We keep hearing from pilots who fly mountain and coastline video that they want a 7-inch long-range FPV quadcopter they can carry on a hike, and I'd like us to build one: 1,000 a year. It flies on a 22.2 V (6S) 8,000 mAh pack of 850 g with an XT60 plug and 20 mm straps, and often carries a 160 g action camera on the usual three-prong M5 hinge. With both aboard I want 25 minutes of hover. Count on 18 N of full thrust per rotor, in bursts of about ten seconds; the rest is cruising. Without pack and action camera it should stay under 750 g, and with propellers and aerials off it has to drop into a backpack compartment 320 x 320 x 90 mm.

Pilots set their own FPV camera by hand, from level to at least 30 degrees up. It must work with their 5.8 GHz digital goggles and 868/915 MHz radios, and know its position by satellite. Keep to the common patterns so people can refit it: 30.5 mm for flight boards, 25.5 and 20 mm for video units, 5 mm propeller shafts. They fly in dry weather from -10 to +40 °C and land in grass and gravel. Arms break, so a new one has to go on in the field with hand tools and no soldering.

I want the motors, propellers and flight boards to be our own designs, so we can keep spares going for years; buying in their standard components is fine. We can call on machining, sheet metal, routing, casting, printing, plastic and rubber moulding, extrusion, coating and heat treatment, an electronics line, and the usual stockists for sheet, bar, fasteners and radio parts.

# The design

**What the aircraft has to lift**

I budget 655 g for the aircraft. With the 850 g pack and the 160 g camera it weighs 1.66 kg, or 16.3 N, so each rotor hovers at 4.1 N. Four rotors at 18 N give 72 N, 4.4 times the weight. That sets the other loads: at full thrust everything aboard feels 72 / 1.66 = 43 m/s², so the pack presses on its seat with 37 N and the action camera pulls with 7 N.

A 178 mm disc needs an ideal 33 W to make 4.1 N (thrust^1.5 / √(2 × air density × disc area)). If half the electrical power reaches the air, four rotors take about 270 W, or 12 A; without the action camera it is about 10 A. With the video unit added, 80% of the pack lasts about 30 minutes.

**Where the four discs go**

A square layout with 183 mm between motors would be the most compact, but its discs would nearly meet over the body and leave no room for a pack on top. I keep 183 mm fore and aft, where the tips pass 5 mm apart, and spread the motors to 229 mm across. That leaves 51 mm between left and right discs, so a pack up to 45 mm wide lies there with 3 mm to spare on each side. Straps alone can let it slide into a blade, and a cut pack burns, so four soft pegs 10 mm high stand on the top plate between the strap slots, 45 mm apart across the pack and 20 mm clear of the discs. With their screws they weigh 3 g. If the aircraft lies on its side, the pack's 8.3 N bend the two lower pegs by less than 1 mm. A narrower pack could turn between them: 2 mm of play on each side becomes 7 mm at 75 mm from the middle. Foam tape has to fill such a pack out to 45 mm; it isn't on the parts list yet. With their feet, the motor pads reach 28 mm beyond their axes, which makes the aircraft 285 mm wide.

The front blades sweep outward, so they throw grass away from the camera.

**Holding a motor 100 mm from the body**

One bar per motor is the simple answer. In phenolic laminate (about 8 GPa), a 9.5 x 8 mm bar 101 mm long bends 1.9 mm under 18 N, and it can swing sideways about its single body screw. I add a 7.5 x 8 mm strut from the motor straight in to the body. The two share the load, the tip moves about 1 mm, and the triangle stops the swing. The price is about 8 g a corner and some blocked downwash. Stress at the root holes is about 11 MPa.

Arm and strut lock together under the motor with a round jigsaw knob. Each takes two of the four motor screws, which squeeze both between the motor base and a 2 mm plate.

Carbon laminate would be about seven times stiffer. It also conducts: it would screen the control aerial, which lies 5 mm above an arm, and a chafed lead could short against it. I choose phenolic laminate for its insulation and radio transparency and pay for it in stiffness. That is this design's largest trade-off.

**A body 34.5 mm high**

From below come a 2 mm brace, the 8 mm arms, a 2.5 mm lower plate, 20 mm standoffs and a 2 mm top plate. The flight stack sets the standoffs: the M3 x 22 stack screws end 0.5 mm under the top plate. Driver and controller ride on silicone grommets, the video unit lies in front, and the capacitor lies behind, under a soft deck that carries the receiver and buzzer.

The plates, arms and struts are routed. At this volume routing needs no tooling and lets outlines change; it asks for inside radii the cutter can follow.

**Our own motor round a bought stator**

The wound stator is 28 x 6.5 mm with 12 teeth, at 1,300 rpm/V. That is 0.0073 N·m/A: 0.15 N·m at its steady 20 A and 0.29 N·m at 40 A. Full thrust needs about 520 W at the shaft (310 W ideal, 60% efficient). At an estimated 22,000 rpm that is 0.22 N·m, or 31 A, inside the peak rating.

Fourteen magnets lie in broached grooves of a mild steel ring, 0.25 mm from the stator. The ring is pressed on a spoked 7075 aluminium crown, and the base is 7075 too. The shaft is 42CrMo4 because a crash bends it: at its 3.79 mm relief, 900 MPa x π x 3.79³ / 32 gives 4.8 N·m before it yields. Two 684 bearings carry it, and an O-ring squeezed by 0.4 mm preloads them.

**Blades thin enough to cruise, thick enough to fill**

Three blades with about 4 inches of pitch run at a tip speed of 205 m/s at 22,000 rpm. They are moulded in PA6-GF30, which fills a 0.45 mm trailing edge; polycarbonate is tougher but flows less easily. The hub fits the standard 5 mm shaft under an M5 lock nut.

**Soft parts where it lands and where it films**

Feet, pack stops, action camera mount, tail bracket, satellite holder, rear deck and aerial clip are moulded TPU. Printing would suit a few dozen, but 4,000 feet a year justify a mould. TPU creeps under a screw, so aluminium spacers carry the clamp through the feet and the mount.

The FPV camera hangs between two plates in silicone inserts. Its lower screw is the pivot, and the upper one runs in a curved slot whose ends stop it at 0 and 35 degrees. Friction on the squeezed silicone holds the angle.

**Current, leads and aerials**

Two 12 AWG leads run from the XT60 to the driver. Three 18 AWG leads per motor lie on the arm under an extruded ASA cover. An eight-way harness behind a 1.5 A fuse feeds the controller, which makes 12 V for video and 5 V for the rest. Hover suits the plug's 60 A; full throttle takes about 120 A, so it is for seconds only.

Two video masts screw onto sockets in the top plate, with their tops 118 mm above it. The control dipole lies across the front left arm, and the satellite module hangs behind the tail, clear of the top plate.

**Building it, and changing an arm**

Motors, feet, camera cage and boards are built up separately. The stack screws and the video unit go onto the lower plate first. Arms and struts lock together, go under the lower plate and are screwed through the braces into the standoffs. Motors, feet and tail follow, then the boards and leads, the camera cage and the top plate, which already carries the pack stops. The propellers go on last, after the motor test.

To change an arm, the pilot undoes four motor screws and the four screws of the centre brace and peels off the wire cover. The motor stays on its leads. The front left arm also needs two new cable ties.

**Check against the brief**

- Mass under 750 g: met, 655 g.
- Compartment 320 x 320 x 90 mm: met, 285 x 285 x 78 mm at any camera tilt; the plug is the highest point. The control dipole stays tied on and lies within this.
- Hover of 25 minutes: to be tested; estimated at 30.
- 18 N per rotor for ten seconds: torque is sufficient on paper. Heating is to be tested: 31 A is above the windings' steady 20 A, and the driver has no heat sink and relies on the air of flight. Full throttle on the bench must be avoided, and the controller has a throttle limit that brings the current down to the plug's 60 A after ten seconds, or sooner and lower if the driver gets hot, but never below what hovering takes. If it cuts in before the ten seconds are up, the driver needs a heat sink.
- Camera tilt to 30 degrees: met, 35.
- Pack plug, straps, camera hinge, board and video patterns, propeller shaft: met, by an XT60, 23 mm slots, three prongs with a 5.2 mm bore, 30.5 mm, 25.5 and 20 mm, and 5 mm.
- Pack width: up to 45 mm fits; the brief gives none, so the buyer has to confirm it.
- Landing in grass and gravel: open until the feet reach below the screw heads, then to be tested.
- Own designs: motor and propeller are drawn; driver and controller are only outlines and holes so far, and need circuits and layouts.
- Goggles, radio and satellite position: right bands fitted; reception to be tested.
- Arm change without soldering: to be tested. It takes eight screws, but a round standoff can turn with its thread-locked screw and then has to be held with pliers.
- -10 to +40 °C: to be tested, chiefly the bell's press fits in frost.

Weak spots:
- A corner with about 75 g at its tip and 17 N/mm of stiffness resonates near 75 Hz. The rotor passes that at 4,500 rpm, below its hover speed of about 10,500. If the gyro suffers, the frame has to go to carbon laminate and the aerials must be moved clear.
- Rotor thrust passes through the preload O-ring, so the bell lifts slightly at full power. How far has to be worked out at the ring's least squeeze, 0.08 mm; a harder ring would cut it.
- The windings are open to dust and water. If gravel dust gets into the 0.25 mm gap in landing tests, the motor base needs a guard.
- On flat, hard ground the aircraft stands on its motor screws' heads, so the soft feet cushion only stones and knocks from the side. Their undersides must reach below the 1.65 mm heads.

design.py (build123d, millimetres) builds the pieces and their assembly, and ends with product, the parts list, where each made piece names the folder of its shop programs. Its other words: bodies: what moves as one, the first standing still; joins: how the copies of a body hold; joints: a tree, each at 0 in the pose drawn; holds_by: the pair that keeps a setting, or hand, or load; stops: copies that meet at the end of a range; cables: drawn only; order: each copy with the way it comes from, and how far; show: about six seconds of the product at work; in_place: wound, tied or threaded where it sits; carries: the load of its use; yearly: how many are made in a year; spec: the ratings, loads, sizes and flows of such a product; drives: what moves each axis; tools: tool points with their payload; balances: it walks, flies, swims or balances; tolerances: datums, sizes and fits that matter, by piece. Part 1 of 2:

FILE: design.py
"""7-inch long-range FPV quadcopter with truss arms. The nose points to -y, the aircraft's left is +x."""

import math

from build123d import *


# ---- layout ----
MOTOR_X, MOTOR_Y = 114.5, 91.5
DIAGONAL = math.degrees(math.atan2(MOTOR_Y, MOTOR_X))
CORNERS = [(1, -1), (-1, -1), (-1, 1), (1, 1)]  # front left, front right, rear right, rear left
CORNER_NAMES = ["front left", "front right", "rear right", "rear left"]
BLADE_ANGLES = [49, 131, 81, 99]
SPINS = [1, -1, 1, -1]  # 1: anticlockwise from above
MID_POST, END_POST, NOSE_POST = (35.5, 28.4), (16, MOTOR_Y), (16, -124.5)
STACK_PITCH = 30.5  # the 30.5 mm flight stack pattern, M3
BAY_Y, BAY_PITCH, SPARE_PITCH = 58.5, 25.5, 20  # the 25.5 and 20 mm video unit patterns, M2
MAST_AT = (34.7, -15.7)

# ---- heights ----
BRACE_T, ARM_T, LOWER_T, STANDOFF_L, TOP_T = 2, 8, 2.5, 20, 2
JOINT_T = 2
SPACER_D, SPACER_L = 4.5, 2.5  # carries a screw's clamp through the feet and the action mount
FOOT_FLOOR, BUTTON_HEAD = SPACER_L, 1.65
ARM_Z = BUTTON_HEAD + FOOT_FLOOR + JOINT_T
ARM_TOP = ARM_Z + ARM_T
FLOOR_Z = ARM_TOP + LOWER_T
ROOF_Z = FLOOR_Z + STANDOFF_L
TOP_Z = ROOF_Z + TOP_T

# ---- holes and corners in the laminate ----
M3_CLOSE, M3_FREE, M2_FREE, TAPPING_FREE, TAPPING_PILOT = 3.2, 3.4, 2.2, 2.4, 1.7
SINK_D = 6.8  # takes an ISO 10642 M3 head
PRESS_NUT_HOLE, SMA_HOLE = 4.2, 6.5
NOOK_R, DEEP_NOOK_R = 1.1, 1.6  # least inside radius in the plates, and in the arms
STRAP_X, STRAP_W, STRAP_L, STRAP_PITCH = 25, 3, 23, 38.5
PACK_W, STOP_D, STOP_H, STOP_PILOT_DEPTH = 45, 6, 10, 8  # soft pegs keep the pack out of the discs
STOP_AT = ((PACK_W + STOP_D) / 2, 22)  # between the strap slots

# ---- truss ----
ARM_W, STRUT_W = 9.5, 7.5
PAD_TURN = 21  # the motor pad's axis, from the strut's line
MOTOR_PCD = 19  # four M3 on a 19 mm circle, the standard face of 28 mm motors
BOLT = MOTOR_PCD / 2 * math.sqrt(0.5)
LOBE, LOBE_R, PAD_BOSS_R, PAD_NOTCH = 18.4, 2.7, 4.1, 10.5
LOBE_SLOT_AT, LOBE_SLOT = 18.5, (6.4, 2.4)
KNOB_R, KNOB_OUT, KNOB_PLAY = 2.2, 3.6, 0.2  # jigsaw lock of arm and strut
ROOT_R, ROOT_END = 5.2, 8.5
FOOT_WALL, FOOT_PLAY, FOOT_RIM, FOOT_LEAD_IN, FOOT_COLLAR = 1.3, 0.1, 1, 0.4, (-12.3, 8.7, 1.2)
FOOT_SILL, FOOT_MOUTH = FOOT_FLOOR + JOINT_T, -14  # where arm and strut leave the foot
DRAFT, FINE_DRAFT, SHUT_OFF = 1, 0.6, 4  # SHUT_OFF: the lean of edges along which a mould's halves shut on each other
SHUT_OFF_SLOPE = math.tan(math.radians(SHUT_OFF))
SOFT_PRESS, SOFT_GRIP, SOFT_PLAY, BARB = 0.25, 0.3, 0.1, 0.55  # in TPU and silicone: on a diameter; a side; a side; a catch's overhang
COVER_W, COVER_H, COVER_WALL, COVER_L, COVER_FROM = 9.8, 3.5, 1.1, 48, 36

# ---- motor 2806.5, heights from its mounting face ----
BASE_T, BASE_EAR_R, BASE_SINK_D = 3.5, 3, 3.4
TUBE_D, TUBE_FOOT_D, TUBE_TOP = 11.5, 13, 16.5
BEARING_D, BEARING_BORE, BEARING_W, BALL_D, BALL_PITCH_D = 9, 4, 4, 1.3, 6.3  # bearing 684
BEARING_SEAT_D, BEARING_SHOULDER_D, LOWER_BEARING_Z = BEARING_D - 0.01, 7.8, 4.55  # the seat is N7
STATOR_D, STATOR_H, STATOR_Z, TEETH, TOOTH_W, YOKE_D = 28, 6.5, 8, 12, 2.6, 15
MAGNETS, MAGNET_H, MAGNET_Z, MAGNET_ARC, AIR_GAP, GLUE_LINE = 14, 7, 7.8, 21, 0.25, 0.02
GROOVE_D, GROOVE_ARC, RIB_D, RIB_TOP = 30.9, 21.5, 30.2, 14.5  # a groove in the flux ring for each magnet
RING_D, RING_BORE, RING_Z, RING_TOP, RING_LIP_D, RING_SKIRT_D = 34, 31, 7.2, 17.6, 32.7, 33.2
CROWN_D, CROWN_FLANGE, SPIGOT_Z, SPIGOT_BORE, SPIGOT_PRESS = 31.8, 0.4, MAGNET_Z + MAGNET_H, 29.4, 0.07  # the magnets stop on the spigot's end
SEAT_D, SEAT_Z, HUB_Z, SPOKES = 13, 21.6, 18, 18
SPOKE_GAP = [(8, 0, 0.8), (13, 0, 1.6)]
SHAFT_D, SHAFT_PRESS, SHAFT_END, SHAFT_TOP, THREAD_Z = 5, 0.03, 2.75, 37, 27  # M5 x 0.8 propeller shaft
COLLAR_D, FLANGE_D, FLANGE_Z = 5.2, 7.5, 16.8  # the collar stands on the inner ring, the flange takes the propeller nut's pull
JOURNAL_D = BEARING_BORE - 0.01  # ground to g5: it slides into both bearings by hand
RELIEF_R, RELIEF_DEPTH, RELIEF_L, RELIEF_SLOPE = 0.2, 0.1, 1, 15  # DIN 509-E 0.2 x 0.1 at the collar clears the wheel's and the bearing's corner
SHAFT_TAP, SHAFT_TAP_DEPTH, SHAFT_PILOT, SHAFT_PILOT_DEPTH = 2.5, 5.5, 2.05, 7.5
SHAFT_SCREW_L, WASHER_D, WASHER_T = 5, 8, 0.8
# The O-ring preloads the bearings: it is squeezed by 0.4, and still by 0.08 with the narrowest bearings and the thinnest cord
CORD, THRUST_D, THRUST_BORE, THRUST_T, THRUST_NOSE = 1.5, 7.5, 4.1, 0.7, 0.3

# ---- propeller 7 x 4 x 3 ----
HUB_D, HUB_H, HUB_BORE, BLADES, ROOT_FILLET = 13, 7, 5.05, 3, 0.6
# radius, chord, blade angle, thickness, the chord's middle (its height above the hub's underside, and its lead), and the trailing edge's thickness
# The thin blades are of glass-filled nylon, which fills them where polycarbonate would not; their trailing edges and tips keep a land for the melt
BLADE_ROWS = [(3, 9, 12, 4.2, 3, 0, 2.4), (7, 10, 17, 3.9, 3.05, 0.2, 1.9), (12, 11.8, 24, 3.2, 3.3, 0.7, 0.9), (19, 16, 25, 2.4, 3.8, 1, 0.5), (28, 19.3, 21, 2, 4.3, 0.8, 0.45),
              (34, 19.5, 19.6, 1.8, 4.35, 0.75, 0.45), (40, 19, 18.5, 1.7, 4.3, 0.7, 0.45), (47, 17.7, 17, 1.55, 4.15, 0.65, 0.45), (55, 16, 15.5, 1.4, 3.9, 0.5, 0.45), (70, 12.5, 13.5, 1.2, 3.5, -0.2, 0.45),
              (80, 9.5, 12.5, 1, 3.1, -0.9, 0.45), (86, 6.8, 12, 0.9, 2.8, -1.5, 0.45), (88.8, 4.2, 12, 0.9, 2.7, -1.9, 0.45)]
# The section, from the trailing edge to the nose: share of the chord, share of the thickness, and camber as a share of the thickness
SECTION = [(0, 0, 0), (0.2, 0.44, 0.17), (0.45, 0.83, 0.31), (0.7, 1, 0.33), (0.88, 0.83, 0.19), (0.97, 0.47, 0.06)]

# ---- camera cage, heights from the lower plate's top ----
CAGE_W, CAGE_T = 22.6, 2
PIVOT, CAMERA_SCREW_PITCH = (-142, 12.5), 6
TILT, TILT_RANGE = 30, (0, 35)
UPPER_ROD, LOWER_ROD, ROD_D, ROD_TAP_DEPTH, ROD_PILOT, ROD_PILOT_DEPTH = (-137, 27.3), (-150, 4.4), 3.5, 5, 1.6, 7
TAB_Y, TAB_L, TAB_PLAY = -132, 6, 0.1
TOP_TAB_Y, TOP_TAB_PROUD = -119, 0.3  # the upper tab stands out of the top plate, and the soft action mount presses the cage down on it
CAGE_REAR, CAGE_SHOULDER, CAGE_HEEL, CAGE_SLOT_AT = -125.2, -129.6, -115, (-129, 4.6)
ISOLATOR = [(-140.5, 14.3, 6.8), (-135.8, 12.8, 5.8)]
ISOLATOR_LIP, SPARE_SLOT_AT = 1.2, (-135, 12.5)
ISOLATOR_SQUEEZE, FLANGE_SQUEEZE = 0.4, 0.25  # under the screws' heads; and between camera and plate, where the friction holds the tilt against about 10 N on the hood
CAMERA_W, CAMERA_H, LENS_D = 20, 19.5, 18.5
STANDOFF_D = 5

# ---- action camera mount: the usual three-prong face, M5 bolt ----
MOUNT_T, MOUNT_EAR_R, PRONG_AT, PRONG_R = SPACER_L, 4.4, (-7.8, 11), 7.4
PRONGS_W, PRONG_T, PRONG_GAP, PRONG_BORE, NUT_AF, NUT_DEPTH = 21.4, 3, 3.2, 5.2, 8.1, 3

# ---- tail ----
SLEEVE_D, SLEEVE_H, EAR_T, TIE_Y = 8.5, 10, 3.3, 2
TAIL_PIVOT, TAIL_LOBE_R, TAIL_TILT = (16.2, 3.8), 3.8, 10  # behind and above the rear standoffs' feet
HOLDER_W, CHEEK_T, HOLDER_BOSS, HOLDER_BELLY, HOLDER_PARTING = 24.6, 3.2, 6.8, 3, 8.5
GPS_W, GPS_H, GPS_PATCH, GPS_AT, LEAD_NOTCH = 18, 6, 0.9, (6.6, 4.5), (7, 6)

# ---- rear deck ----
DECK_W, DECK_T, DECK_POST_D, DECK_RIM = 32, 1.6, 5.2, 1.1
CAP_D, CAP_L, CAP_Y = 10, 25, 35
RECEIVER, RECEIVER_X, BUZZER_D, BUZZER_H, BUZZER_AT = (14, 26, 1.2), 7.4, 9.6, 5, (-8, 0)
GRIP_X, GRIP_Y, GRIP_DROP = 7.4, 7, 4.2  # where the deck grips the battery leads
CATCH_L, ROUND_CATCH_L, CATCH_WINDOW = 8, 4.2, 1  # a window under each catch lets the mould's core form it

# ---- flight stack ----
BOARD_T, BOARD_HOLE, GROMMET_D, GROMMET_H, PRESS_NUT_H = 1.6, 4, 6, 6.6, 1.5
DRIVER_Z = FLOOR_Z + PRESS_NUT_H + (GROMMET_H - BOARD_T) / 2
CONTROLLER_Z = DRIVER_Z + GROMMET_H
DRIVER_SIZE, DRIVER_TAB, CONTROLLER_SIZE, BOARD_R = (45, 42), (22, 6), (39, 39), 3
PHASE_X, PHASE_Y, BATTERY_PAD, CAP_PAD = 20.4, (2.9, 8.7, 14.5), (6.8, 23.6), (1.8, 24.5)
PHASE_HOLE, BATTERY_HOLE = 1.7, 3.3  # for 18 and 12 AWG
DRIVER_MOUTH, CONTROLLER_MOUTH, SOCKET_L = 19.9, 18.6, 5  # JST SH side-entry sockets, 1 mm pitch
VIDEO_SOCKET_Y, RECEIVER_SOCKET_X, GPS_SOCKET_X, BUZZER_PADS = -6, 6.5, -4.5, [(-9.6, 17.8), (-11.4, 17.8)]
VIDEO_UNIT = (30.5, 32.5, 14.5)

# ---- leads and aerials ----
PHASE_D, LEAD_D = 2.1, 4.2
PLUG_Y, PLUG_Z, PLUG, PIN_PITCH, SHROUD_H, PLUG_SKIRT = 103.5, ARM_Z + 57.6, (16, 8.2, 14.4), 7.2, 10.7, 1.3  # XT60
SMA_THREAD, SMA_L, SMA_AF, SMA_PLUG_Z, SMA_PLUG_H, MAST_H = 6.35, 10.5, 8, 5, 7.2, 120  # RP-SMA, 1/4-36
DIPOLE_L, DIPOLE_HUB_D, DIPOLE_TILT, DIPOLE_FROM, DIPOLE_ASIDE, DIPOLE_H = 149, 4.4, 7, 25.5, 8.5, 5.6
DIPOLE_HUB_L, DIPOLE_COLLAR, STUB_D, STUB_L = 31, (5, 2), 3.6, 9
CLIP_L, CLIP_H, CLIP_R, CLIP_WALL, TUNNEL = 13, 3.4, 1.5, 1.2, (6.9, 2.3)
TIE_X, TIE_W, TIE_T, TIE_HEAD, TIE_BITE = 4.8, 2.5, 1, (4.7, 5, 3.6), 0.2  # two cable ties round the arm, drawn into the soft clip


# ---- outlines ----
def belt(nodes, grow=0.0):
    """The face inside a belt that runs anticlockwise round circles (x, y, r). r < 0 is a hollow and r = 0 a sharp corner.
    A bare number is a hollow of that radius (a bulge, if negative) that touches both its neighbours. grow widens the whole outline."""
    circles = []
    for k, node in enumerate(nodes):
        if not isinstance(node, tuple):
            (ax, ay, ar), (bx, by, br) = nodes[k - 1], nodes[(k + 1) % len(nodes)]
            a, b, span = abs(node + ar), abs(node + br), math.hypot(bx - ax, by - ay)
            way = math.atan2(by - ay, bx - ax) - math.copysign(math.acos((a * a + span * span - b * b) / (2 * a * span)), node)
            node = (ax + a * math.cos(way), ay + a * math.sin(way), -node)
        circles.append((Vector(node[0], node[1]), node[2] + grow if node[2] else 0))
    ways = [math.atan2((d - c).Y, (d - c).X) - math.asin(max(-1, min(1, (s - r) / (d - c).length * (1 + 1e-12)))) for (c, r), (d, s) in zip(circles, circles[1:] + circles[:1])]
    on = lambda c, r, way: c + Vector(math.sin(way), -math.cos(way)) * r
    edges, here = [], on(*circles[0], ways[-1])
    for k, (c, r) in enumerate(circles):
        if r:
            sweep = math.copysign((math.copysign(1, r) * (ways[k] - ways[k - 1])) % math.tau, r)
            edges.append(Edge.make_three_point_arc(here, on(c, r, ways[k - 1] + sweep / 2), here := on(c, r, ways[k])))
        there = on(*circles[(k + 1) % len(circles)], ways[k])
        if (there - here).length > 1e-3:
            edges.append(Edge.make_line(here, here := there))
        elif k == len(circles) - 1:
            edges[-1] = Edge.make_three_point_arc(edges[-1] @ 0, edges[-1] @ 0.5, there)
    return Face(Wire(edges))


def flipped(nodes, sx=1, sy=1):
    """The nodes mirrored, still anticlockwise."""
    out = [(n[0] * sx, n[1] * sy, n[2]) if isinstance(n, tuple) else n for n in nodes]
    return out[::sx * sy]


def both_sides(half, rear=(), front=()):
    """A whole outline from its +x side, given from nose to tail, and what lies across the two ends."""
    return [*half, *rear, *flipped(half, -1), *front]


def turned(nodes, angle, about=(0, 0)):
    """The nodes seen from a frame at about, whose x axis is turned by angle."""
    c, s = math.cos(math.radians(angle)), math.sin(math.radians(angle))
    return [((n[0] - about[0]) * c + (n[1] - about[1]) * s, (n[1] - about[1]) * c - (n[0] - about[0]) * s, *n[2:]) if isinstance(n, tuple) else n for n in nodes]


def window(*corners):
    return [(x, y, NOOK_R) for x, y in corners]


def four(x, y):
    return [(sx * x, sy * y) for sx, sy in CORNERS]


def two(x, y):
    return [(x, y), (-x, y)]


def square(pitch, y=0):
    return [(a, y + b) for a, b in four(pitch / 2, pitch / 2)]


def half_section(*points):
    """The face to revolve about z, from (r, z) corners."""
    return Face(Wire.make_polygon([(r, 0, z) for r, z in points]))


# ---- frame ----
TOP_WINDOWS = [window((9, -89.3), (14.3, -68.7), (5.4, -83)), window((5.3, -65.8), (14.6, -50.5), (5.3, -45)), window((16.8, -42.5), (16.8, -31.3), (8, -36.5)),
               window((5.3, -27.5), (16.4, -19.5), (5.3, -11)), window((16.8, -7), (16.8, 7), (8, 0)), window((5.3, 11), (16.8, 20.3), (16.8, 37), (12.8, 43), (5.3, 37))]
LOWER_WINDOWS = [window((5.1, 15.5), (19.7, 27), (5.1, 41.5)), window((17.3, 48.7), (12.3, 63.5), (7.9, 58.5)), window((5.1, 72.5), (10.9, 78.5), (10.9, 85), (5.1, 85))]
NOSE_WINDOW = window((5.1, -122.5), (10.4, -114), (10.4, -98), (5.1, -98))
MOUNT_WINDOW = window((0, -99), (3.8, -95.3), (0, -91), (-3.8, -95.3))
TOP_SUNK = four(*MID_POST) + two(*END_POST)
MOUNT_POSTS = two(END_POST[0], -END_POST[1]) + two(*NOSE_POST)
MOUNT_Y = (NOSE_POST[1] - END_POST[1]) / 2


def tab_slots(y):
    """Dog-bone slots for the two camera plates."""
    w, l = CAGE_T + 2 * TAB_PLAY, TAB_L + 2 * TAB_PLAY
    with BuildSketch(mode=Mode.PRIVATE) as slots, Locations(*two((CAGE_W + CAGE_T) / 2, y)):
        Rectangle(w, l - 2 * NOOK_R)
        with GridLocations(0, l - 2 * NOOK_R, 1, 2):
            SlotOverall(w + 2 * NOOK_R, 2 * NOOK_R)
    return slots.sketch


def make_top_plate():
    ear = 4.7
    side = [(13, -126.7, 2.5), (*NOSE_POST, ear), 55, (END_POST[0], -END_POST[1], ear), (70, -80, -50), (27.6, -47.3, 3), (MID_POST[0], -MID_POST[1], ear), (*MAST_AT, 6.5), 30,
            (*MID_POST, ear), (27.6, 47.3, 3), (70, 80, -50), (*END_POST, ear)]
    with BuildPart() as plate:
        with BuildSketch():
            add(belt(both_sides(side, front=[20])))
            for nodes in TOP_WINDOWS:
                add([belt(nodes), belt(flipped(nodes, -1))], mode=Mode.SUBTRACT)
            add([belt(MOUNT_WINDOW), tab_slots(TOP_TAB_Y)], mode=Mode.SUBTRACT)
            with GridLocations(2 * STRAP_X, STRAP_PITCH, 2, 3):
                SlotOverall(STRAP_L, STRAP_W, rotation=90, mode=Mode.SUBTRACT)
            add(belt([(0, 44.5, NOOK_R), (7.3, 52, NOOK_R), (0, 49.3, -NOOK_R), (-7.3, 52, NOOK_R)]), mode=Mode.SUBTRACT)
            with Locations((0, 64.2)):
                SlotOverall(18, 9.5, mode=Mode.SUBTRACT)  # a way up for the battery lead
            with Locations((0, 80)), GridLocations(0, 4, 1, 3):
                SlotOverall(18, 2 * NOOK_R, mode=Mode.SUBTRACT)  # slots for ties
        extrude(amount=TOP_T)
        with Locations(Plane.XY.offset(TOP_T)):
            with Locations(*TOP_SUNK):
                CounterSinkHole(M3_FREE / 2, SINK_D / 2, counter_sink_angle=90)
            with Locations(*MOUNT_POSTS, (0, 52.3)):
                Hole(M3_CLOSE / 2)
            with Locations(*two(*MAST_AT)):
                Hole(SMA_HOLE / 2)
            with Locations(*four(*STOP_AT)):
                Hole(TAPPING_FREE / 2)
    return plate.part


def make_pack_stop():
    r, pilot = STOP_D / 2, TAPPING_PILOT / 2
    top = r - STOP_H * math.tan(math.radians(DRAFT))
    with BuildPart() as stop:
        revolve(half_section((0, STOP_PILOT_DEPTH), (pilot, STOP_PILOT_DEPTH), (pilot, 0), (r, 0), (top, STOP_H - 1), (top - 1, STOP_H), (0, STOP_H)), Axis.Z)
    return stop.part


def make_lower_plate():
    waist = [(MID_POST[0], MID_POST[1], 5.6), 60, (*END_POST, 5.1)]
    side = [(13.5, -138.5, 3.5), (*NOSE_POST, 5), 60, *flipped(waist, 1, -1), 42, *waist]
    with BuildPart() as plate:
        with BuildSketch():
            add(belt(both_sides(side, front=[11])))
            for nodes in LOWER_WINDOWS:
                add([belt(flipped(nodes, sx, sy)) for sx, sy in CORNERS], mode=Mode.SUBTRACT)
            add([belt(NOSE_WINDOW), belt(flipped(NOSE_WINDOW, -1))], mode=Mode.SUBTRACT)
            with Locations(*two(STRAP_X, 0)):
                SlotOverall(STRAP_L, STRAP_W, rotation=90, mode=Mode.SUBTRACT)
            add(tab_slots(TAB_Y), mode=Mode.SUBTRACT)
        extrude(amount=LOWER_T)
        with Locations(*four(*MID_POST), *four(*END_POST), *two(*NOSE_POST)):
            Hole(M3_CLOSE / 2)
        with Locations(*square(STACK_PITCH)):
            Hole(PRESS_NUT_HOLE / 2)
        with Locations(*square(SPARE_PITCH), *square(SPARE_PITCH, BAY_Y), *square(SPARE_PITCH, -BAY_Y), *square(BAY_PITCH, -BAY_Y)):
            Hole(M2_FREE / 2)
        with Locations(*square(BAY_PITCH, BAY_Y)):
            Hole(TAPPING_FREE / 2)
    return plate.part


def make_centre_brace():
    ear = (*MID_POST, 5.3)
    with BuildPart() as brace:
        with BuildSketch():
            add(belt(both_sides([*flipped([ear], 1, -1), 43, ear], rear=[44], front=[44])))
            with Locations(*two(STRAP_X, 0)):
                SlotOverall(STRAP_L, STRAP_W, rotation=90, mode=Mode.SUBTRACT)
        extrude(amount=BRACE_T)
        with Locations(Plane.XY.offset(BRACE_T)), Locations(*four(*MID_POST)):
            CounterSinkHole(M3_FREE / 2, SINK_D / 2, counter_sink_angle=90)
    return brace.part


def make_end_brace():
    with BuildPart() as brace:
        with BuildSketch():
            SlotCenterToCenter(2 * END_POST[0], 2 * ROOT_R)
        extrude(amount=BRACE_T)
        with Locations(Plane.XY.offset(BRACE_T)), Locations(*two(END_POST[0], 0)):
            CounterSinkHole(M3_FREE / 2, SINK_D / 2, counter_sink_angle=90)
    return brace.part


# The motor pad lies round the motor's axis, with x outward between its two lobes. This is its +y side, from the lobe inward.
PAD_SIDE = [(LOBE, LOBE, LOBE_R), (-1.2, 11.6, -3), (-BOLT, BOLT, PAD_BOSS_R)]
KNOB_NECK = math.sqrt((KNOB_R + DEEP_NOOK_R + 0.1) ** 2 - (KNOB_OUT - DEEP_NOOK_R - 0.1) ** 2) + 0.01


def jigsaw(side):
    """The line on which the strut (side 1) meets the arm (side -1), in the pad's frame."""
    a, b = math.radians(PAD_TURN), math.radians(DIAGONAL - PAD_TURN)
    crotch_x = -(STRUT_W / 2 * math.cos(b) + ARM_W / 2 * math.cos(a)) / math.sin(a + b)
    crotch_y = (ARM_W / 2 + crotch_x * math.sin(b)) / math.cos(b)
    gap, neck = side * KNOB_PLAY / 2, DEEP_NOOK_R + 0.1
    line = [(crotch_x, crotch_y + gap, 0), (-KNOB_NECK, -neck, -side * (neck + gap)), (0, -KNOB_OUT, side * (KNOB_R - gap)), (KNOB_NECK, -neck, -side * (neck + gap)), (PAD_NOTCH, gap, 0)]
    return line[::side]


def pad_fillet(width, angle):
    """Where a bar of that width, turned by angle from the pad's axis, runs into the boss of the inner screw: a hollow on the bar's +y side."""
    (x, y), = turned([(-BOLT, BOLT)], -angle)
    up = width / 2 + DEEP_NOOK_R
    return (x - math.sqrt((PAD_BOSS_R + DEEP_NOOK_R) ** 2 - (up - y) ** 2) - 0.01, up, -DEEP_NOOK_R)


def make_strut():
    post, w = END_POST[0] - MOTOR_X, STRUT_W / 2
    root = [(post + 6.5, w + 3, -3), (post, 0, ROOT_R), (ROOT_END - MOTOR_X + 1, ROOT_R - 1, 1)]
    with BuildPart() as strut:
        with BuildSketch():
            add(belt([*turned(jigsaw(1) + PAD_SIDE, -PAD_TURN), pad_fillet(STRUT_W, PAD_TURN), *root, *flipped(root, 1, -1)]))
            with PolarLocations(LOBE_SLOT_AT, 1, PAD_TURN + 45):
                SlotOverall(*LOBE_SLOT, mode=Mode.SUBTRACT)
        extrude(amount=ARM_T)
        with Locations((post, 0), *turned(two(BOLT, BOLT), -PAD_TURN)):
            Hole(M3_CLOSE / 2)
    return strut.part


def make_arm():
    turn, w, motor = DIAGONAL - PAD_TURN, ARM_W / 2, (MOTOR_X, MOTOR_Y)
    post, = turned([MID_POST], DIAGONAL, motor)
    heel = turned([(26.3, 22.5, 3), (23.3, 11, -4), (27.3, KNOB_PLAY / 2, 0), (32.2, KNOB_PLAY / 2, 0)], DIAGONAL, motor)  # ends beside the other arm of its side
    root = [(post[0] + 5.2, w + 6, -6), (*post, 5.9), *heel, (post[0] + 12, -w - 41, -41)]
    with BuildPart() as arm:
        with BuildSketch():
            add(belt([*flipped([pad_fillet(ARM_W, turn)], 1, -1), *turned(flipped(PAD_SIDE, 1, -1) + jigsaw(-1), turn), *root]))
            with PolarLocations(LOBE_SLOT_AT, 1, -turn - 45):
                SlotOverall(*LOBE_SLOT, mode=Mode.SUBTRACT)
        extrude(amount=ARM_T)
        with Locations(post, *turned(two(BOLT, -BOLT), turn)):
            Hole(M3_CLOSE / 2)
    return arm.part


JOINT_OUTLINE = [n for x, y in [(1, -1), (1, 1), (-1, 1), (-1, -1)] for n in ((x * BOLT, y * BOLT, 3.7), 6)]


def make_joint_plate():
    with BuildPart() as plate:
        extrude(belt(JOINT_OUTLINE), amount=JOINT_T)
        with Locations(*four(BOLT, BOLT)):
            Hole(M3_CLOSE / 2)
    return plate.part


FOOT_H = FOOT_SILL + ARM_T + FOOT_RIM


def pad_outline(collar):
    """Round the whole pad, and on along arm and strut as far as the collar."""
    side = [*PAD_SIDE, collar]
    return [*flipped(side, 1, -1), (PAD_NOTCH + 3.5, 0, -3), *side]


def foot_mouth():
    """Seen from the side: the wall's two ends lean back from the sill"""
    height, out = FOOT_H - FOOT_SILL + 1, FOOT_MOUTH - 20
    return half_section((out, FOOT_SILL), (FOOT_MOUTH, FOOT_SILL), (FOOT_MOUTH + height * SHUT_OFF_SLOPE, FOOT_SILL + height), (out, FOOT_SILL + height))


def make_foot():
    opening = pad_outline((-20, *FOOT_COLLAR[1:]))  # open where arm and strut leave
    with BuildPart() as foot:
        extrude(belt(pad_outline(FOOT_COLLAR), FOOT_PLAY + FOOT_WALL), amount=FOOT_H, taper=-FINE_DRAFT)
        chamfer(foot.faces().sort_by(Axis.Z)[0].edges(), 0.4)
        with BuildSketch(Plane.XY.offset(FOOT_SILL)):
            add(belt(opening, FOOT_PLAY))
        extrude(amount=FOOT_H, taper=-FINE_DRAFT, mode=Mode.SUBTRACT)
        with BuildSketch(Plane.XY.offset(FOOT_H - FOOT_RIM)):
            add(belt(opening, FOOT_PLAY))
        extrude(amount=FOOT_RIM + 0.1, taper=-math.degrees(math.atan((FOOT_LEAD_IN + FOOT_PLAY) / FOOT_RIM)), mode=Mode.SUBTRACT)
        extrude(foot_mouth(), amount=LOBE, both=True, mode=Mode.SUBTRACT)
        with BuildSketch(Plane.XY.offset(FOOT_FLOOR)):
            add(belt(JOINT_OUTLINE, FOOT_PLAY))
        extrude(amount=JOINT_T, mode=Mode.SUBTRACT)
        with Locations(*four(BOLT, BOLT)):
            Hole((SPACER_D - SOFT_PRESS) / 2)
    return foot.part


def make_spacer():
    with BuildPart() as spacer:
        with BuildSketch():
            Circle(SPACER_D / 2)
            Circle(M3_CLOSE / 2, mode=Mode.SUBTRACT)
        extrude(amount=SPACER_L)
        chamfer(spacer.faces().sort_by(Axis.Z)[-1].outer_wire().edges(), 0.1)
    return spacer.part


def cover_section():
    w, inner, h = COVER_W / 2, COVER_W / 2 - COVER_WALL, COVER_H - COVER_WALL
    half = [(inner - 0.5, h - 0.5, -0.5), (inner, 0, 0), (w, 0, 0), (w - 1.6, COVER_H - 1.6, 1.6)]
    return belt(both_sides(half))


def make_wire_cover():
    with BuildPart() as cover:
        with BuildSketch(Plane.YZ):
            add(cover_section())
        extrude(amount=COVER_L)
    return cover.part


def make_standoff():
    with BuildPart() as post:
        with BuildSketch():
            Circle(STANDOFF_D / 2)
            Circle(3 / 2, mode=Mode.SUBTRACT)
        extrude(amount=STANDOFF_L)
        chamfer(post.edges().filter_by(GeomType.CIRCLE).group_by(SortBy.RADIUS)[-1], 0.3)
    return post.part


# ---- camera cage: flat pieces are drawn round the camera's pivot, with x toward the tail and y up ----
def make_camera_plate():
    r, horn, top_tab = NOOK_R, TOP_TAB_Y + TAB_L / 2, TOP_T + TOP_TAB_PROUD
    outline = [(*UPPER_ROD, 3.3), -27, (*LOWER_ROD, 3), 6, (-141, 2, 2), (CAGE_HEEL, 0, 0), (CAGE_HEEL - 1, 1.5, 1), (CAGE_REAR + 4, 7.5, -4), (CAGE_REAR + 4, 11.5, -4), (horn - 1, STANDOFF_L - 2.5, 1),
               (horn, STANDOFF_L, 0), (CAGE_SHOULDER, STANDOFF_L, 0), (CAGE_SHOULDER - 2, STANDOFF_L + 2.2, 2)]
    with BuildPart() as plate:
        with BuildSketch():
            add(belt(turned(outline, 0, PIVOT)))
            for y, z, height in ((TAB_Y, -LOWER_T / 2, LOWER_T), (TOP_TAB_Y, STANDOFF_L + top_tab / 2, top_tab)):
                with Locations(*turned([(y, z)], 0, PIVOT)):
                    Rectangle(TAB_L, height)
            with Locations(*turned([(TAB_Y - TAB_L / 2 - r, 0), (TAB_Y + TAB_L / 2 + r, 0), (CAGE_SHOULDER + r, STANDOFF_L), (horn - TAB_L - r, STANDOFF_L)], 0, PIVOT)):
                Circle(r, mode=Mode.SUBTRACT)  # reliefs, so that the corners seat
            with Locations(*turned([CAGE_SLOT_AT], 0, PIVOT)):
                SlotOverall(4.4, 2 * r, mode=Mode.SUBTRACT)
            add(belt(turned(ISOLATOR, 0, PIVOT)), mode=Mode.SUBTRACT)
        extrude(amount=CAGE_T)
        with Locations(*turned([UPPER_ROD, LOWER_ROD], 0, PIVOT)):
            Hole(M2_FREE / 2)
    return plate.part


ISOLATOR_FLANGE = (CAGE_W - CAMERA_W) / 2 + FLANGE_SQUEEZE


def make_left_isolator():
    with BuildPart() as pad:
        extrude(belt(turned(ISOLATOR, 0, PIVOT), SOFT_PRESS / 2), amount=CAGE_T)
        extrude(belt(turned(ISOLATOR, 0, PIVOT), ISOLATOR_LIP), amount=-ISOLATOR_FLANGE)
        with BuildSketch():
            Circle(1)
            with BuildLine():
                track = CenterArc((0, 0), CAMERA_SCREW_PITCH, 90 - TILT_RANGE[1], TILT_RANGE[1] - TILT_RANGE[0])
            SlotArc(track, 2.05)  # its ends stop the tilt
            with Locations(*turned([SPARE_SLOT_AT], 0, PIVOT)):
                SlotOverall(4.5, 2.05)  # for longer cameras
        extrude(amount=2 * CAGE_T, both=True, mode=Mode.SUBTRACT)
    return pad.part


def make_right_isolator():
    with BuildPart() as pad:
        add(make_left_isolator())
        mirror(about=Plane.XY, mode=Mode.REPLACE)
    return pad.part


def make_cage_rod():
    tip = ROD_PILOT_DEPTH + ROD_PILOT * 0.3
    end = [(0, tip), (ROD_PILOT / 2, ROD_PILOT_DEPTH), (ROD_PILOT / 2, ROD_TAP_DEPTH), (1, ROD_TAP_DEPTH), (1, 0), (ROD_D / 2 - 0.2, 0), (ROD_D / 2, 0.2)]
    with BuildPart() as rod:
        revolve(half_section(*end, *[(r, CAGE_W - z) for r, z in end[::-1]]), Axis.Z)
    return rod.part


def make_action_mount():
    (y, z), w, flare = PRONG_AT, PRONGS_W / 2, 2.4
    ear = (END_POST[0], -END_POST[1] - MOUNT_Y, MOUNT_EAR_R)
    lean = math.tan(math.radians(DRAFT)) * (z + PRONG_R)
    with BuildPart() as prongs:
        with BuildSketch(Plane.YZ):
            add(belt([(y - PRONG_R - 1.8, 1, 0), (14.5, 1, 0), (11.5, MOUNT_T + 5.95, -6), (y, z, PRONG_R), (y - PRONG_R - 1.7, MOUNT_T + 1.45, -1.5), (y - PRONG_R - 1.8, MOUNT_T - 0.05, 0)]))
        extrude(amount=w + flare, both=True)
        with BuildSketch(Plane.XZ):
            add(belt(both_sides([(w + flare, 1, 0), (w + flare, MOUNT_T - 0.05, 0), (w + flare - 0.1, MOUNT_T + flare - 0.25, 0.2 - flare), (w - lean, z + PRONG_R + 1, 0)])))
        extrude(amount=20, both=True, mode=Mode.INTERSECT)
        with BuildSketch(Plane.XY.offset(z - PRONG_R - 0.3)), Locations(*two((PRONG_T + PRONG_GAP) / 2, 0)):
            Rectangle(PRONG_GAP - 0.15, 50)
        extrude(amount=2 * PRONG_R + 1, taper=-FINE_DRAFT, mode=Mode.SUBTRACT)
    with BuildPart() as mount:
        extrude(belt(both_sides([*flipped([ear], 1, -1), 30, ear], rear=[40], front=[60])), amount=MOUNT_T, taper=DRAFT)
        chamfer(mount.faces().sort_by(Axis.Z)[-1].edges(), 0.9)
        add(prongs.part)
        with BuildSketch(Plane.YZ), Locations(PRONG_AT):
            Circle(PRONG_BORE / 2)
        extrude(amount=w + 1, both=True, mode=Mode.SUBTRACT)
        with BuildSketch(Plane.YZ.offset(w - NUT_DEPTH)), Locations(PRONG_AT):
            RegularPolygon(NUT_AF / 2, 6, major_radius=False, rotation=30)  # takes an M5 nut
        extrude(amount=NUT_DEPTH + 1, taper=-DRAFT, mode=Mode.SUBTRACT)
        with Locations(*four(*ear[:2])):
            Hole((SPACER_D - SOFT_PRESS) / 2)
    return mount.part


# ---- tail ----
def make_tail_bracket():
    (y, z), inner = TAIL_PIVOT, HOLDER_W / 2
    with BuildPart() as ears:
        with BuildSketch(), Locations(*two(inner + EAR_T / 2, (y + TAIL_LOBE_R) / 2)):
            Rectangle(EAR_T, y + TAIL_LOBE_R)
        extrude(amount=SLEEVE_H, taper=FINE_DRAFT)
        with BuildSketch(Plane.YZ):
            add(belt([(0, 0, 0), (y + TAIL_LOBE_R - 0.1, 0, 0), (y, z, TAIL_LOBE_R - 0.2), (y - 4, 2 * z + 2.8, -3), (5.5, SLEEVE_H - 2.2, 2), (0, SLEEVE_H - 0.2, 0)]))
        extrude(amount=20, both=True, mode=Mode.INTERSECT)
    with BuildPart() as bracket:
        with BuildSketch(), Locations(*two(END_POST[0], 0)):
            Circle(SLEEVE_D / 2)
        extrude(amount=SLEEVE_H, taper=DRAFT)
        add(ears.part)
        with BuildSketch(), Locations((0, TIE_Y)):
            Rectangle(2 * END_POST[0], 2.4)
        extrude(amount=SLEEVE_H / 2, taper=DRAFT)
        with Locations(*two(END_POST[0], 0)):
            Hole((STANDOFF_D - SOFT_PRESS) / 2)
        with BuildSketch(Plane.YZ), Locations(TAIL_PIVOT):
            Circle(TAPPING_FREE / 2)
        extrude(amount=20, both=True, mode=Mode.SUBTRACT)
    return bracket.part


def catch_piece(section, length, ledge, curved=False):
    """A catch or its window on the +x side, straight or curved about z. It has that length at the height of its ledge, and its ends lean."""
    with BuildPart(mode=Mode.PRIVATE) as piece:
        if curved:
            revolve(section.rotate(Axis.Z, -90), Axis.Z, 180)
        else:
            extrude(section, amount=length, both=True)
        with BuildSketch(Plane.YZ), Locations((0, ledge)):
            Trapezoid(length + 20 * SHUT_OFF_SLOPE, 20, 90 - SHUT_OFF)
        extrude(amount=GPS_W, mode=Mode.INTERSECT)
    return piece.part


def catch_windows(half_width, floor, ledge, length=CATCH_L, curved=False):
    """The room under two catches, which lie to both sides of something so wide. It widens toward the floor"""
    x = half_width + SOFT_PLAY
    section = half_section((x, floor), (x, ledge), (x - CATCH_WINDOW, ledge), (x - CATCH_WINDOW - (ledge - floor) * SHUT_OFF_SLOPE, floor))
    return [Rot(0, 0, a) * catch_piece(section, length, ledge, curved) for a in (0, 180)]


GPS_CATCH_Z = GPS_AT[1] + GPS_H - GPS_PATCH + SOFT_PLAY
GPS_CATCH_Y = GPS_AT[0] + 2


def gps_windows():
    return [Pos(0, GPS_CATCH_Y) * room for room in catch_windows(GPS_W / 2, HOLDER_BELLY - 1, GPS_CATCH_Z)]


def make_gps_holder():
    top, wall, tip = GPS_AT[1] + GPS_H, GPS_W / 2 + SOFT_PLAY, GPS_W / 2 - BARB
    catch = extrude(half_section((tip, GPS_CATCH_Z), (wall + 1, GPS_CATCH_Z), (wall + 1, top), (wall, top), (tip, GPS_CATCH_Z + 0.4)), amount=CATCH_L / 2, both=True)
    windows = gps_windows()
    rear = GPS_AT[0] + GPS_W / 2
    with BuildPart() as holder:
        with BuildSketch(Plane.YZ):
            add(belt([(0, 0, TAIL_LOBE_R), (7.5, -3.5, -4.5), (12, 1, 0), (15.3, -1, 0), (19.8, HOLDER_PARTING - 1.2, 0), (19.8, HOLDER_PARTING, 0), (rear + 1.2, top + 2.3, 0), (rear - 1, top + 2.3, 0), (rear - 3, top, 0),
                      (-4.1, top, 0), (-4.3, HOLDER_PARTING, 0)]))
        extrude(amount=HOLDER_W / 2, both=True)
        with BuildSketch(Plane.XY.offset(HOLDER_BELLY)):
            Rectangle(HOLDER_W - 2 * HOLDER_BOSS, 50)  # leaves a boss for each screw
            with Locations((0, TAIL_LOBE_R)):
                Rectangle(HOLDER_W - 2 * CHEEK_T, 25, align=(Align.CENTER, Align.MIN))
        extrude(amount=-10, taper=-DRAFT, mode=Mode.SUBTRACT)
        with BuildSketch(Plane.XY.offset(GPS_AT[1])), Locations((0, GPS_AT[0])):
            RectangleRounded(GPS_W + 2 * SOFT_PLAY, GPS_W + 2 * SOFT_PLAY, 1)
        extrude(amount=GPS_H + 4, mode=Mode.SUBTRACT)
        with Locations((0, GPS_CATCH_Y)), PolarLocations(0, 2):
            add(catch)
        add(windows, mode=Mode.SUBTRACT)
        with BuildSketch(Plane.XY.offset(GPS_AT[1])), Locations((0, -LEAD_NOTCH[1] / 2)):
            Rectangle(*LEAD_NOTCH)  # way out for the lead
        extrude(amount=10, taper=-SHUT_OFF, mode=Mode.SUBTRACT)
        with BuildSketch(Plane.XY.offset(HOLDER_PARTING + 0.5)), Locations((0, rear + 2)):
            Rectangle(8, 8)  # thumb notch
        extrude(amount=5, taper=-DRAFT, mode=Mode.SUBTRACT)
        Cylinder(TAPPING_PILOT / 2, HOLDER_W, rotation=(0, 90, 0), mode=Mode.SUBTRACT)
    return holder.part


RECEIVER_LEDGE, BUZZER_LEDGE = DECK_T + RECEIVER[2] + SOFT_PLAY, DECK_T + BUZZER_H + SOFT_PLAY


def hook(half_width, ledge, length=CATCH_L, curved=False):
    """A catch on the deck, beside something so wide."""
    wall, tip = half_width + SOFT_PLAY, half_width - BARB
    section = half_section((wall, DECK_T), (wall + DECK_RIM, DECK_T), (wall + DECK_RIM - 0.1, ledge + 1.2), (wall, ledge + 1.2), (tip, ledge + 0.3), (tip, ledge), (wall, ledge))
    return catch_piece(section, length, ledge, curved)


def deck_windows():
    return [*[Pos(RECEIVER_X, 0) * room for room in catch_windows(RECEIVER[0] / 2, -1, RECEIVER_LEDGE)],
            *[Pos(*BUZZER_AT) * Rot(0, 0, 90) * room for room in catch_windows(BUZZER_D / 2, -1, BUZZER_LEDGE, ROUND_CATCH_L, curved=True)]]


def make_rear_deck():
    """Stands over the capacitor and the battery leads, and carries receiver and buzzer. Its origin lies in the deck's underside."""
    side_hook, round_hook = hook(RECEIVER[0] / 2, RECEIVER_LEDGE), hook(BUZZER_D / 2, BUZZER_LEDGE, ROUND_CATCH_L, curved=True)
    windows = deck_windows()
    with BuildPart() as deck:
        with BuildSketch():
            RectangleRounded(DECK_W, DECK_W, 3.2)
        extrude(amount=DECK_T, taper=DRAFT)
        with BuildSketch(), Locations(*square(BAY_PITCH)):
            Circle(DECK_POST_D / 2 + 0.2)
        extrude(amount=-CAP_D, taper=DRAFT)
        with BuildSketch(), Locations(*two(BAY_PITCH / 2 - 0.4, 0)):
            Rectangle(DECK_T, BAY_PITCH)
        extrude(amount=-4, taper=DRAFT)
        with BuildSketch(), Locations((0, -13), (0, -6)):
            Rectangle(CAP_D - 1.5, DECK_T)  # saddles for the capacitor
        extrude(amount=-2.8, taper=DRAFT)
        with Locations((0, 0, -CAP_D / 2)):
            Cylinder(CAP_D / 2 - SOFT_GRIP, DECK_W, rotation=(90, 0, 0), mode=Mode.SUBTRACT)
        with BuildSketch(), Locations((0, GRIP_Y)):
            Rectangle(BAY_PITCH - 1, DECK_T + 0.2)
        extrude(amount=-GRIP_DROP - LEAD_D / 2, taper=DRAFT)
        with BuildSketch(Plane.XZ.offset(-GRIP_Y)), Locations(*two(GRIP_X, -GRIP_DROP)):
            Circle(LEAD_D / 2 - SOFT_GRIP / 2)
            Rectangle(LEAD_D - 1.2, LEAD_D, align=(Align.CENTER, Align.MAX))
        extrude(amount=DECK_T, both=True, mode=Mode.SUBTRACT)
        with BuildSketch(Plane.XY.offset(DECK_T)):
            with Locations((RECEIVER_X, 0)):
                RectangleRounded(*[v + 2 * (SOFT_PLAY + DECK_RIM) for v in RECEIVER[:2]], 1 + DECK_RIM)
                RectangleRounded(*[v + 2 * SOFT_PLAY for v in RECEIVER[:2]], 1, mode=Mode.SUBTRACT)
            with Locations(BUZZER_AT):
                Circle(BUZZER_D / 2 + SOFT_PLAY + DECK_RIM)
                Circle(BUZZER_D / 2 + SOFT_PLAY, mode=Mode.SUBTRACT)
        extrude(amount=1)
        with Locations((RECEIVER_X, 0)), PolarLocations(0, 2):
            add(side_hook)
        with Locations(BUZZER_AT), PolarLocations(0, 2, 90):
            add(round_hook)
        add(windows, mode=Mode.SUBTRACT)
        with BuildSketch(Plane.XY.offset(-CAP_D)), Locations(*square(BAY_PITCH)):
            Circle(TAPPING_PILOT / 2)
        extrude(amount=8, mode=Mode.SUBTRACT)
    return deck.part


# The clip and its ties: x runs outward along the arm, and the origin lies in the arm's top.
DIPOLE_SEAT = Plane((0, 0, DIPOLE_H), x_dir=(1, 0, 0), z_dir=(0, math.cos(math.radians(DIPOLE_TILT)), math.sin(math.radians(DIPOLE_TILT))))
STUB_Y, STUB_Z = tuple(DIPOLE_SEAT.from_local_coords((0, 0, -DIPOLE_ASIDE)))[1:]
SHELF_Y = STUB_Y - 0.8
CLIP_LEVEL = Rot(-DIPOLE_TILT, 0, 0)  # the clip is moulded with its sleeve level


def make_dipole_clip():
    """A saddle over the motor leads. Its closed sleeve squeezes the dipole's hub between the hub's collar and the coax stub, which lies on a shelf."""
    r, w, flank = DIPOLE_HUB_D / 2 + CLIP_WALL, ARM_W / 2, STUB_Y + STUB_D / 2
    with BuildPart() as sleeve:
        with BuildSketch(DIPOLE_SEAT):
            add(belt([(0, 0, r - 0.1), (r + 0.1, DIPOLE_H + 2, 0), (-r - 0.1, DIPOLE_H + 2, 0)]))
        extrude(amount=ARM_W, both=True)
        with BuildSketch(), Locations((0, (w + flank) / 2)):
            Rectangle(CLIP_L, w - flank)
        extrude(amount=2 * DIPOLE_H, taper=DRAFT, mode=Mode.INTERSECT)
    with BuildPart() as clip:
        with BuildSketch(Plane.YZ):
            add(belt(both_sides([(w, 0, 0), (w - CLIP_R - 0.05, CLIP_H - CLIP_R, CLIP_R)])))
        extrude(amount=CLIP_L / 2, both=True)
        add(sleeve.part)
        for y, height in ((SHELF_Y, STUB_Z - STUB_D / 2), (flank, STUB_Z)):
            with BuildSketch(), Locations((-CLIP_L / 2, y)):
                Rectangle(CLIP_L / 2 - r + 0.5, CLIP_R - w - y, align=(Align.MIN, Align.MIN))
            extrude(amount=height, taper=DRAFT)
        with BuildSketch(Plane.YZ):
            RectangleRounded(TUNNEL[0], 2 * TUNNEL[1], 0.8)
        extrude(amount=CLIP_L, both=True, mode=Mode.SUBTRACT)
        with Locations(DIPOLE_SEAT):
            Cylinder((DIPOLE_HUB_D - SOFT_PRESS) / 2, 2 * ARM_W, mode=Mode.SUBTRACT)
    with BuildPart() as level, Locations(CLIP_LEVEL):
        add(clip.part)
    return level.part


def make_tie(*over):
    """A cable tie drawn tight round the arm, the clip's rear shoulder and whatever else lies on top, with its head between arm and strut and its tail cut off."""
    w, corner = ARM_W / 2, 0.1
    bundle = [(corner / 2 - w, corner / 2 - ARM_T, corner), (w - corner / 2, corner / 2 - ARM_T, corner), (w - CLIP_R + 0.02, CLIP_H - CLIP_R - TIE_BITE, CLIP_R), *over]
    with BuildPart() as tie:
        with BuildSketch(Plane.YZ):
            add(belt(bundle, TIE_T))
        extrude(amount=TIE_W / 2, both=True)
        with BuildSketch(Plane.XZ.offset(w + corner / 2)), Locations((0, TIE_HEAD[1] / 2 - ARM_T - 0.5)):
            RectangleRounded(*TIE_HEAD[:2], 1)
        extrude(amount=TIE_HEAD[2])
        with BuildSketch(Plane.YZ):
            add(belt(bundle))
        extrude(amount=TIE_HEAD[0], both=True, mode=Mode.SUBTRACT)
    return tie.part


def make_clip_tie():
    return make_tie((CLIP_R - ARM_W / 2 - 0.02, CLIP_H - CLIP_R - TIE_BITE, CLIP_R))


def make_stub_tie():
    return make_tie((STUB_Y, STUB_Z, STUB_D / 2), (SHELF_Y + 0.5, 0.5, 0.5))


# ---- motor ----
UPPER_BEARING_Z = TUBE_TOP - BEARING_W
BASE_OUTLINE = [n for x, y in [(1, -1), (1, 1), (-1, 1), (-1, -1)] for n in ((x * BOLT, y * BOLT, BASE_EAR_R), 6.5)]

def make_motor_base():
    seat, rib = BEARING_SEAT_D / 2, BEARING_SHOULDER_D / 2
    with BuildPart() as base:
        extrude(belt(BASE_OUTLINE), amount=BASE_T)
        revolve(half_section((0, 0), (TUBE_FOOT_D / 2, 0), (TUBE_FOOT_D / 2, STATOR_Z), (TUBE_D / 2, STATOR_Z), (TUBE_D / 2, TUBE_TOP - 0.3), (TUBE_D / 2 - 0.3, TUBE_TOP), (0, TUBE_TOP)), Axis.Z)
        revolve(half_section((0, 0), (seat + 0.3, 0), (seat, 0.3), (seat, LOWER_BEARING_Z + BEARING_W), (rib, LOWER_BEARING_Z + BEARING_W), (rib, UPPER_BEARING_Z), (seat, UPPER_BEARING_Z),
                             (seat, TUBE_TOP - 0.3), (seat + 0.3, TUBE_TOP), (0, TUBE_TOP)), Axis.Z, mode=Mode.SUBTRACT)
        with Locations(Plane.XY.reverse()), Locations(*four(BOLT, BOLT)):
            CounterSinkHole(3 / 2, BASE_SINK_D / 2, counter_sink_angle=90)
    return base.part


CROWN_UNDERSIDE = [(SPIGOT_BORE / 2, SPIGOT_Z), (SPIGOT_BORE / 2, HUB_Z - 1.3), (8, HUB_Z), (SHAFT_D / 2 + 0.2, HUB_Z), (SHAFT_D / 2, HUB_Z + 0.2)]
CROWN_TOP = [(SEAT_D / 2, SEAT_Z), (SEAT_D / 2 + 0.5, SEAT_Z - 0.5), (CROWN_D / 2, RING_TOP + CROWN_FLANGE)]


def make_crown():
    spigot = (RING_BORE + SPIGOT_PRESS) / 2
    with BuildPart() as crown:
        revolve(half_section(*CROWN_UNDERSIDE, (SHAFT_D / 2, SEAT_Z), *CROWN_TOP, (CROWN_D / 2, RING_TOP), (spigot, RING_TOP), (spigot, SPIGOT_Z + 0.5), (spigot - 0.3, SPIGOT_Z)), Axis.Z)
        with BuildSketch(), PolarLocations(0, SPOKES):
            add(belt(SPOKE_GAP))
        extrude(amount=SEAT_Z, mode=Mode.SUBTRACT)
    return crown.part


RING_BELLY = RING_Z + 4.2


def magnet_grooves():
    """What the broach leaves open: the bore between the ribs, and a groove for each magnet."""
    on = lambda d, angle: Vector(d / 2, 0).rotate(Axis.Z, angle)
    with BuildSketch(mode=Mode.PRIVATE) as opening:
        Circle(RIB_D / 2)
        with BuildLine() as groove:
            ThreePointArc(on(GROOVE_D, -GROOVE_ARC / 2), on(GROOVE_D, 0), on(GROOVE_D, GROOVE_ARC / 2))
            Polyline(on(GROOVE_D, GROOVE_ARC / 2), (0, 0), on(GROOVE_D, -GROOVE_ARC / 2))
        make_face()
        with PolarLocations(0, MAGNETS):
            add(Face(groove.wire()))
    return opening.sketch


def make_flux_ring():
    with BuildPart() as ring:
        with BuildSketch(Plane.XZ):
            with BuildLine():
                Polyline((RING_LIP_D / 2, RING_TOP), (RING_BORE / 2 + 0.2, RING_TOP), (RING_BORE / 2, RING_TOP - 0.2), (RING_BORE / 2, RIB_TOP), (RIB_D / 2, RIB_TOP), (RIB_D / 2, RING_Z),
                         (RING_SKIRT_D / 2, RING_Z))
                ThreePointArc((RING_SKIRT_D / 2, RING_Z), (RING_D / 2, RING_BELLY), (RING_LIP_D / 2, RING_TOP))
            make_face()
        revolve(axis=Axis.Z)
        extrude(magnet_grooves(), amount=RING_TOP, mode=Mode.SUBTRACT)
    return ring.part


RELIEF_D, RELIEF_Z = JOURNAL_D - 2 * RELIEF_DEPTH, TUBE_TOP - RELIEF_L
RELIEF_RUN = RELIEF_DEPTH / math.tan(math.radians(RELIEF_SLOPE))


def make_shaft():
    j, s, tip = JOURNAL_D / 2, SHAFT_D / 2, SHAFT_END + SHAFT_PILOT_DEPTH
    with BuildPart() as shaft:
        revolve(half_section((0, tip + SHAFT_PILOT * 0.3), (SHAFT_PILOT / 2, tip), (SHAFT_PILOT / 2, SHAFT_END + SHAFT_TAP_DEPTH), (SHAFT_TAP / 2, SHAFT_END + SHAFT_TAP_DEPTH), (SHAFT_TAP / 2, SHAFT_END),
                             (j - 0.2, SHAFT_END), (j, SHAFT_END + 0.3), (j, RELIEF_Z), (RELIEF_D / 2, RELIEF_Z + RELIEF_RUN), (RELIEF_D / 2, TUBE_TOP), (COLLAR_D / 2, TUBE_TOP), (COLLAR_D / 2, FLANGE_Z),
                             (FLANGE_D / 2, FLANGE_Z), (FLANGE_D / 2, HUB_Z), (s + SHAFT_PRESS / 2, HUB_Z), (s + SHAFT_PRESS / 2, SEAT_Z - 0.5),
                             (s, SEAT_Z), (s, SHAFT_TOP - 0.6), (s - 0.6, SHAFT_TOP), (1.2, SHAFT_TOP), (0, SHAFT_TOP - 1.2 * math.sqrt(3))), Axis.Z)
        fillet(shaft.edges().filter_by(GeomType.CIRCLE).filter_by_position(Axis.Z, TUBE_TOP, TUBE_TOP).sort_by(SortBy.RADIUS)[0], RELIEF_R)
    return shaft.part


def make_thrust_washer():  # its nose bears on the inner ring alone, and keeps the O-ring off the shield
    with BuildPart() as washer:
        revolve(half_section((THRUST_BORE / 2, 0), (THRUST_D / 2, 0), (THRUST_D / 2, THRUST_T - THRUST_NOSE), (COLLAR_D / 2, THRUST_T - THRUST_NOSE), (COLLAR_D / 2, THRUST_T), (THRUST_BORE / 2, THRUST_T)), Axis.Z)
    return washer.part


def make_stator_stack():
    with BuildPart() as stack:
        with BuildSketch(Plane.XY.offset(STATOR_Z)):
            Circle(STATOR_D / 2)
            Circle(STATOR_D / 2 - 1, mode=Mode.SUBTRACT)
            with PolarLocations(STATOR_D / 2, TEETH, 180 / TEETH):
                Rectangle(4, 1.8, mode=Mode.SUBTRACT)
            with PolarLocations(STATOR_D / 2 - 4, TEETH):
                Rectangle(7, TOOTH_W)
            Circle(YOKE_D / 2)
            Circle(TUBE_D / 2 + 0.02, mode=Mode.SUBTRACT)
        extrude(amount=STATOR_H)
    return stack.part


def make_stator_winding():
    with BuildPart() as coil:
        with BuildSketch(Plane.YZ.offset(YOKE_D / 2 + 0.1)):
            RectangleRounded(TOOTH_W + 1.1, STATOR_H + 2.1, 1.2)
        extrude(amount=5, taper=-10)
        Box(STATOR_D, TOOTH_W, STATOR_H, mode=Mode.SUBTRACT)
    with BuildPart() as winding:
        with Locations((0, 0, STATOR_Z + STATOR_H / 2)), PolarLocations(0, TEETH):
            add(coil.part)
        with BuildSketch(Plane.XY.offset(STATOR_Z - 0.6)):
            Circle(YOKE_D / 2 + 1.2)
            Circle(YOKE_D / 2 - 0.3, mode=Mode.SUBTRACT)
        extrude(amount=-1.2)  # the links from coil to coil
    return winding.part


def make_magnet():
    face, back = STATOR_D / 2 + AIR_GAP, GROOVE_D / 2 - GLUE_LINE
    with BuildPart() as magnet:
        revolve(half_section((face, MAGNET_Z), (back, MAGNET_Z), (back, MAGNET_Z + MAGNET_H), (face, MAGNET_Z + MAGNET_H)), Axis.Z, MAGNET_ARC)
    return magnet.part


def make_ring(outside, bore, height):
    with BuildPart() as ring:
        with BuildSketch():
            Circle(outside / 2)
            Circle(bore / 2, mode=Mode.SUBTRACT)
        extrude(amount=height)
    return ring.part


def ball_row(play=0.0):
    """The bearing's balls and cage as one ring, which runs in the inner ring's groove"""
    return Solid.make_torus(BALL_PITCH_D / 2, BALL_D / 2 + play, Plane.XY.offset(BEARING_W / 2))


def make_bearing_outer_ring():
    with BuildPart() as ring:
        add([make_ring(BEARING_D, 6, BEARING_W), ball_row()])
    return ring.part


def make_bearing_inner_ring():
    with BuildPart() as ring:
        add(make_ring(5.6, BEARING_BORE, BEARING_W))
        add(ball_row(0.01), mode=Mode.SUBTRACT)
    return ring.part


def make_o_ring():
    with BuildPart() as ring:
        Torus((BEARING_BORE + CORD) / 2, CORD / 2)
    return ring.part


# ---- propeller ----
def chord_ends(row, spin):
    """Trailing and leading edge of a blade that lies along x."""
    r, chord, angle, _, z, lead, _ = row
    half = Vector(0, spin * math.cos(math.radians(angle)), math.sin(math.radians(angle))) * (chord / 2)
    return Vector(r, spin * lead, z) - half, Vector(r, spin * lead, z) + half


def aerofoil(row, spin):
    """One curve from the trailing edge over the back, round the nose and along the face."""
    (tail, nose), thick, edge = chord_ends(row, spin), row[3], row[6]
    skin = lambda side: [tail + (nose - tail) * f + Vector(0, 0, camber * (thick - edge) + side * (full * thick + (1 - full) * edge * (1 - f)) / 2) for f, full, camber in SECTION]
    run = [math.sqrt(1 - f) for f, _, _ in SECTION]
    back, face = skin(1), skin(-1)
    return Wire([Edge.make_spline([*back, nose, *face[::-1]], parameters=[*(-t for t in run), 0, *run[::-1]]), Edge.make_line(face[0], back[0])])


def make_propeller(spin):
    blade = Solid.make_loft([aerofoil(row, spin) for row in BLADE_ROWS])
    with BuildPart() as propeller:
        revolve(half_section((0, 0), (HUB_D / 2, 0), (HUB_D / 2 - HUB_H * math.tan(math.radians(DRAFT)), HUB_H), (0, HUB_H)), Axis.Z)
        with PolarLocations(0, BLADES):
            add(blade)
        hub = propeller.faces().filter_by(GeomType.CONE)[0]
        fillet([edge for edge in hub.edges() if edge.geom_type == GeomType.BSPLINE], ROOT_FILLET)
        Hole(HUB_BORE / 2)
    return propeller.part


def make_anticlockwise_propeller():
    return make_propeller(1)


def make_clockwise_propeller():
    return make_propeller(-1)


def make_propeller_nut():
    with BuildPart() as nut:
        with BuildSketch():
            RegularPolygon(4, 6, major_radius=False)
        extrude(amount=5)
        revolve(half_section((0, 0), (5, 0), (5, 4.3), (3.8, 5), (0, 5)), Axis.Z, mode=Mode.INTERSECT)
        revolve(half_section((0, 0), (5.8, 0), (5.8, 0.8), (3.7, 1.9), (3.7, 6), (3.1, 6.7), (0, 6.7)), Axis.Z)
        Hole(SHAFT_D / 2)
    return nut.part


# ---- boards ----
def driver_outline():
    (w, l), (tab, out) = DRIVER_SIZE, DRIVER_TAB
    x, y = w / 2 - BOARD_R, l / 2 - BOARD_R
    return belt(both_sides([(x, -y, BOARD_R), (x, y, BOARD_R), (tab / 2 + 1, l / 2 + 1, -1), (tab / 2 - 1.5, l / 2 + out - 1.5, 1.5)]))


def controller_outline():
    x, y = CONTROLLER_SIZE[0] / 2 - BOARD_R, CONTROLLER_SIZE[1] / 2 - BOARD_R
    return belt(both_sides([(x, -y, BOARD_R), (x, y, BOARD_R)]))


def make_board(outline):
    with BuildPart() as board:
        extrude(outline, amount=BOARD_T)
        with Locations(*square(STACK_PITCH)):
            Hole(BOARD_HOLE / 2)
    return board.part


def make_motor_driver():
    with BuildPart() as driver:
        add(make_board(driver_outline()))
        with Locations(*[place for y in PHASE_Y for place in four(PHASE_X, y)]):
            Hole(PHASE_HOLE / 2)
        with Locations(*two(*BATTERY_PAD)):
            Hole(BATTERY_HOLE / 2)
    return driver.part


def make_flight_controller():
    return make_board(controller_outline())


# ---- bought units ----
def make_grommet():
    flange, r = (GROMMET_H - BOARD_T) / 2, GROMMET_D / 2
    half = [(1.5, -flange), (r - 0.6, -flange), (r, 0.6 - flange), (r, 0), (BOARD_HOLE / 2, 0)]
    with BuildPart() as grommet:
        revolve(half_section(*half, *[(x, BOARD_T - z) for x, z in half[::-1]]), Axis.Z)
    return grommet.part
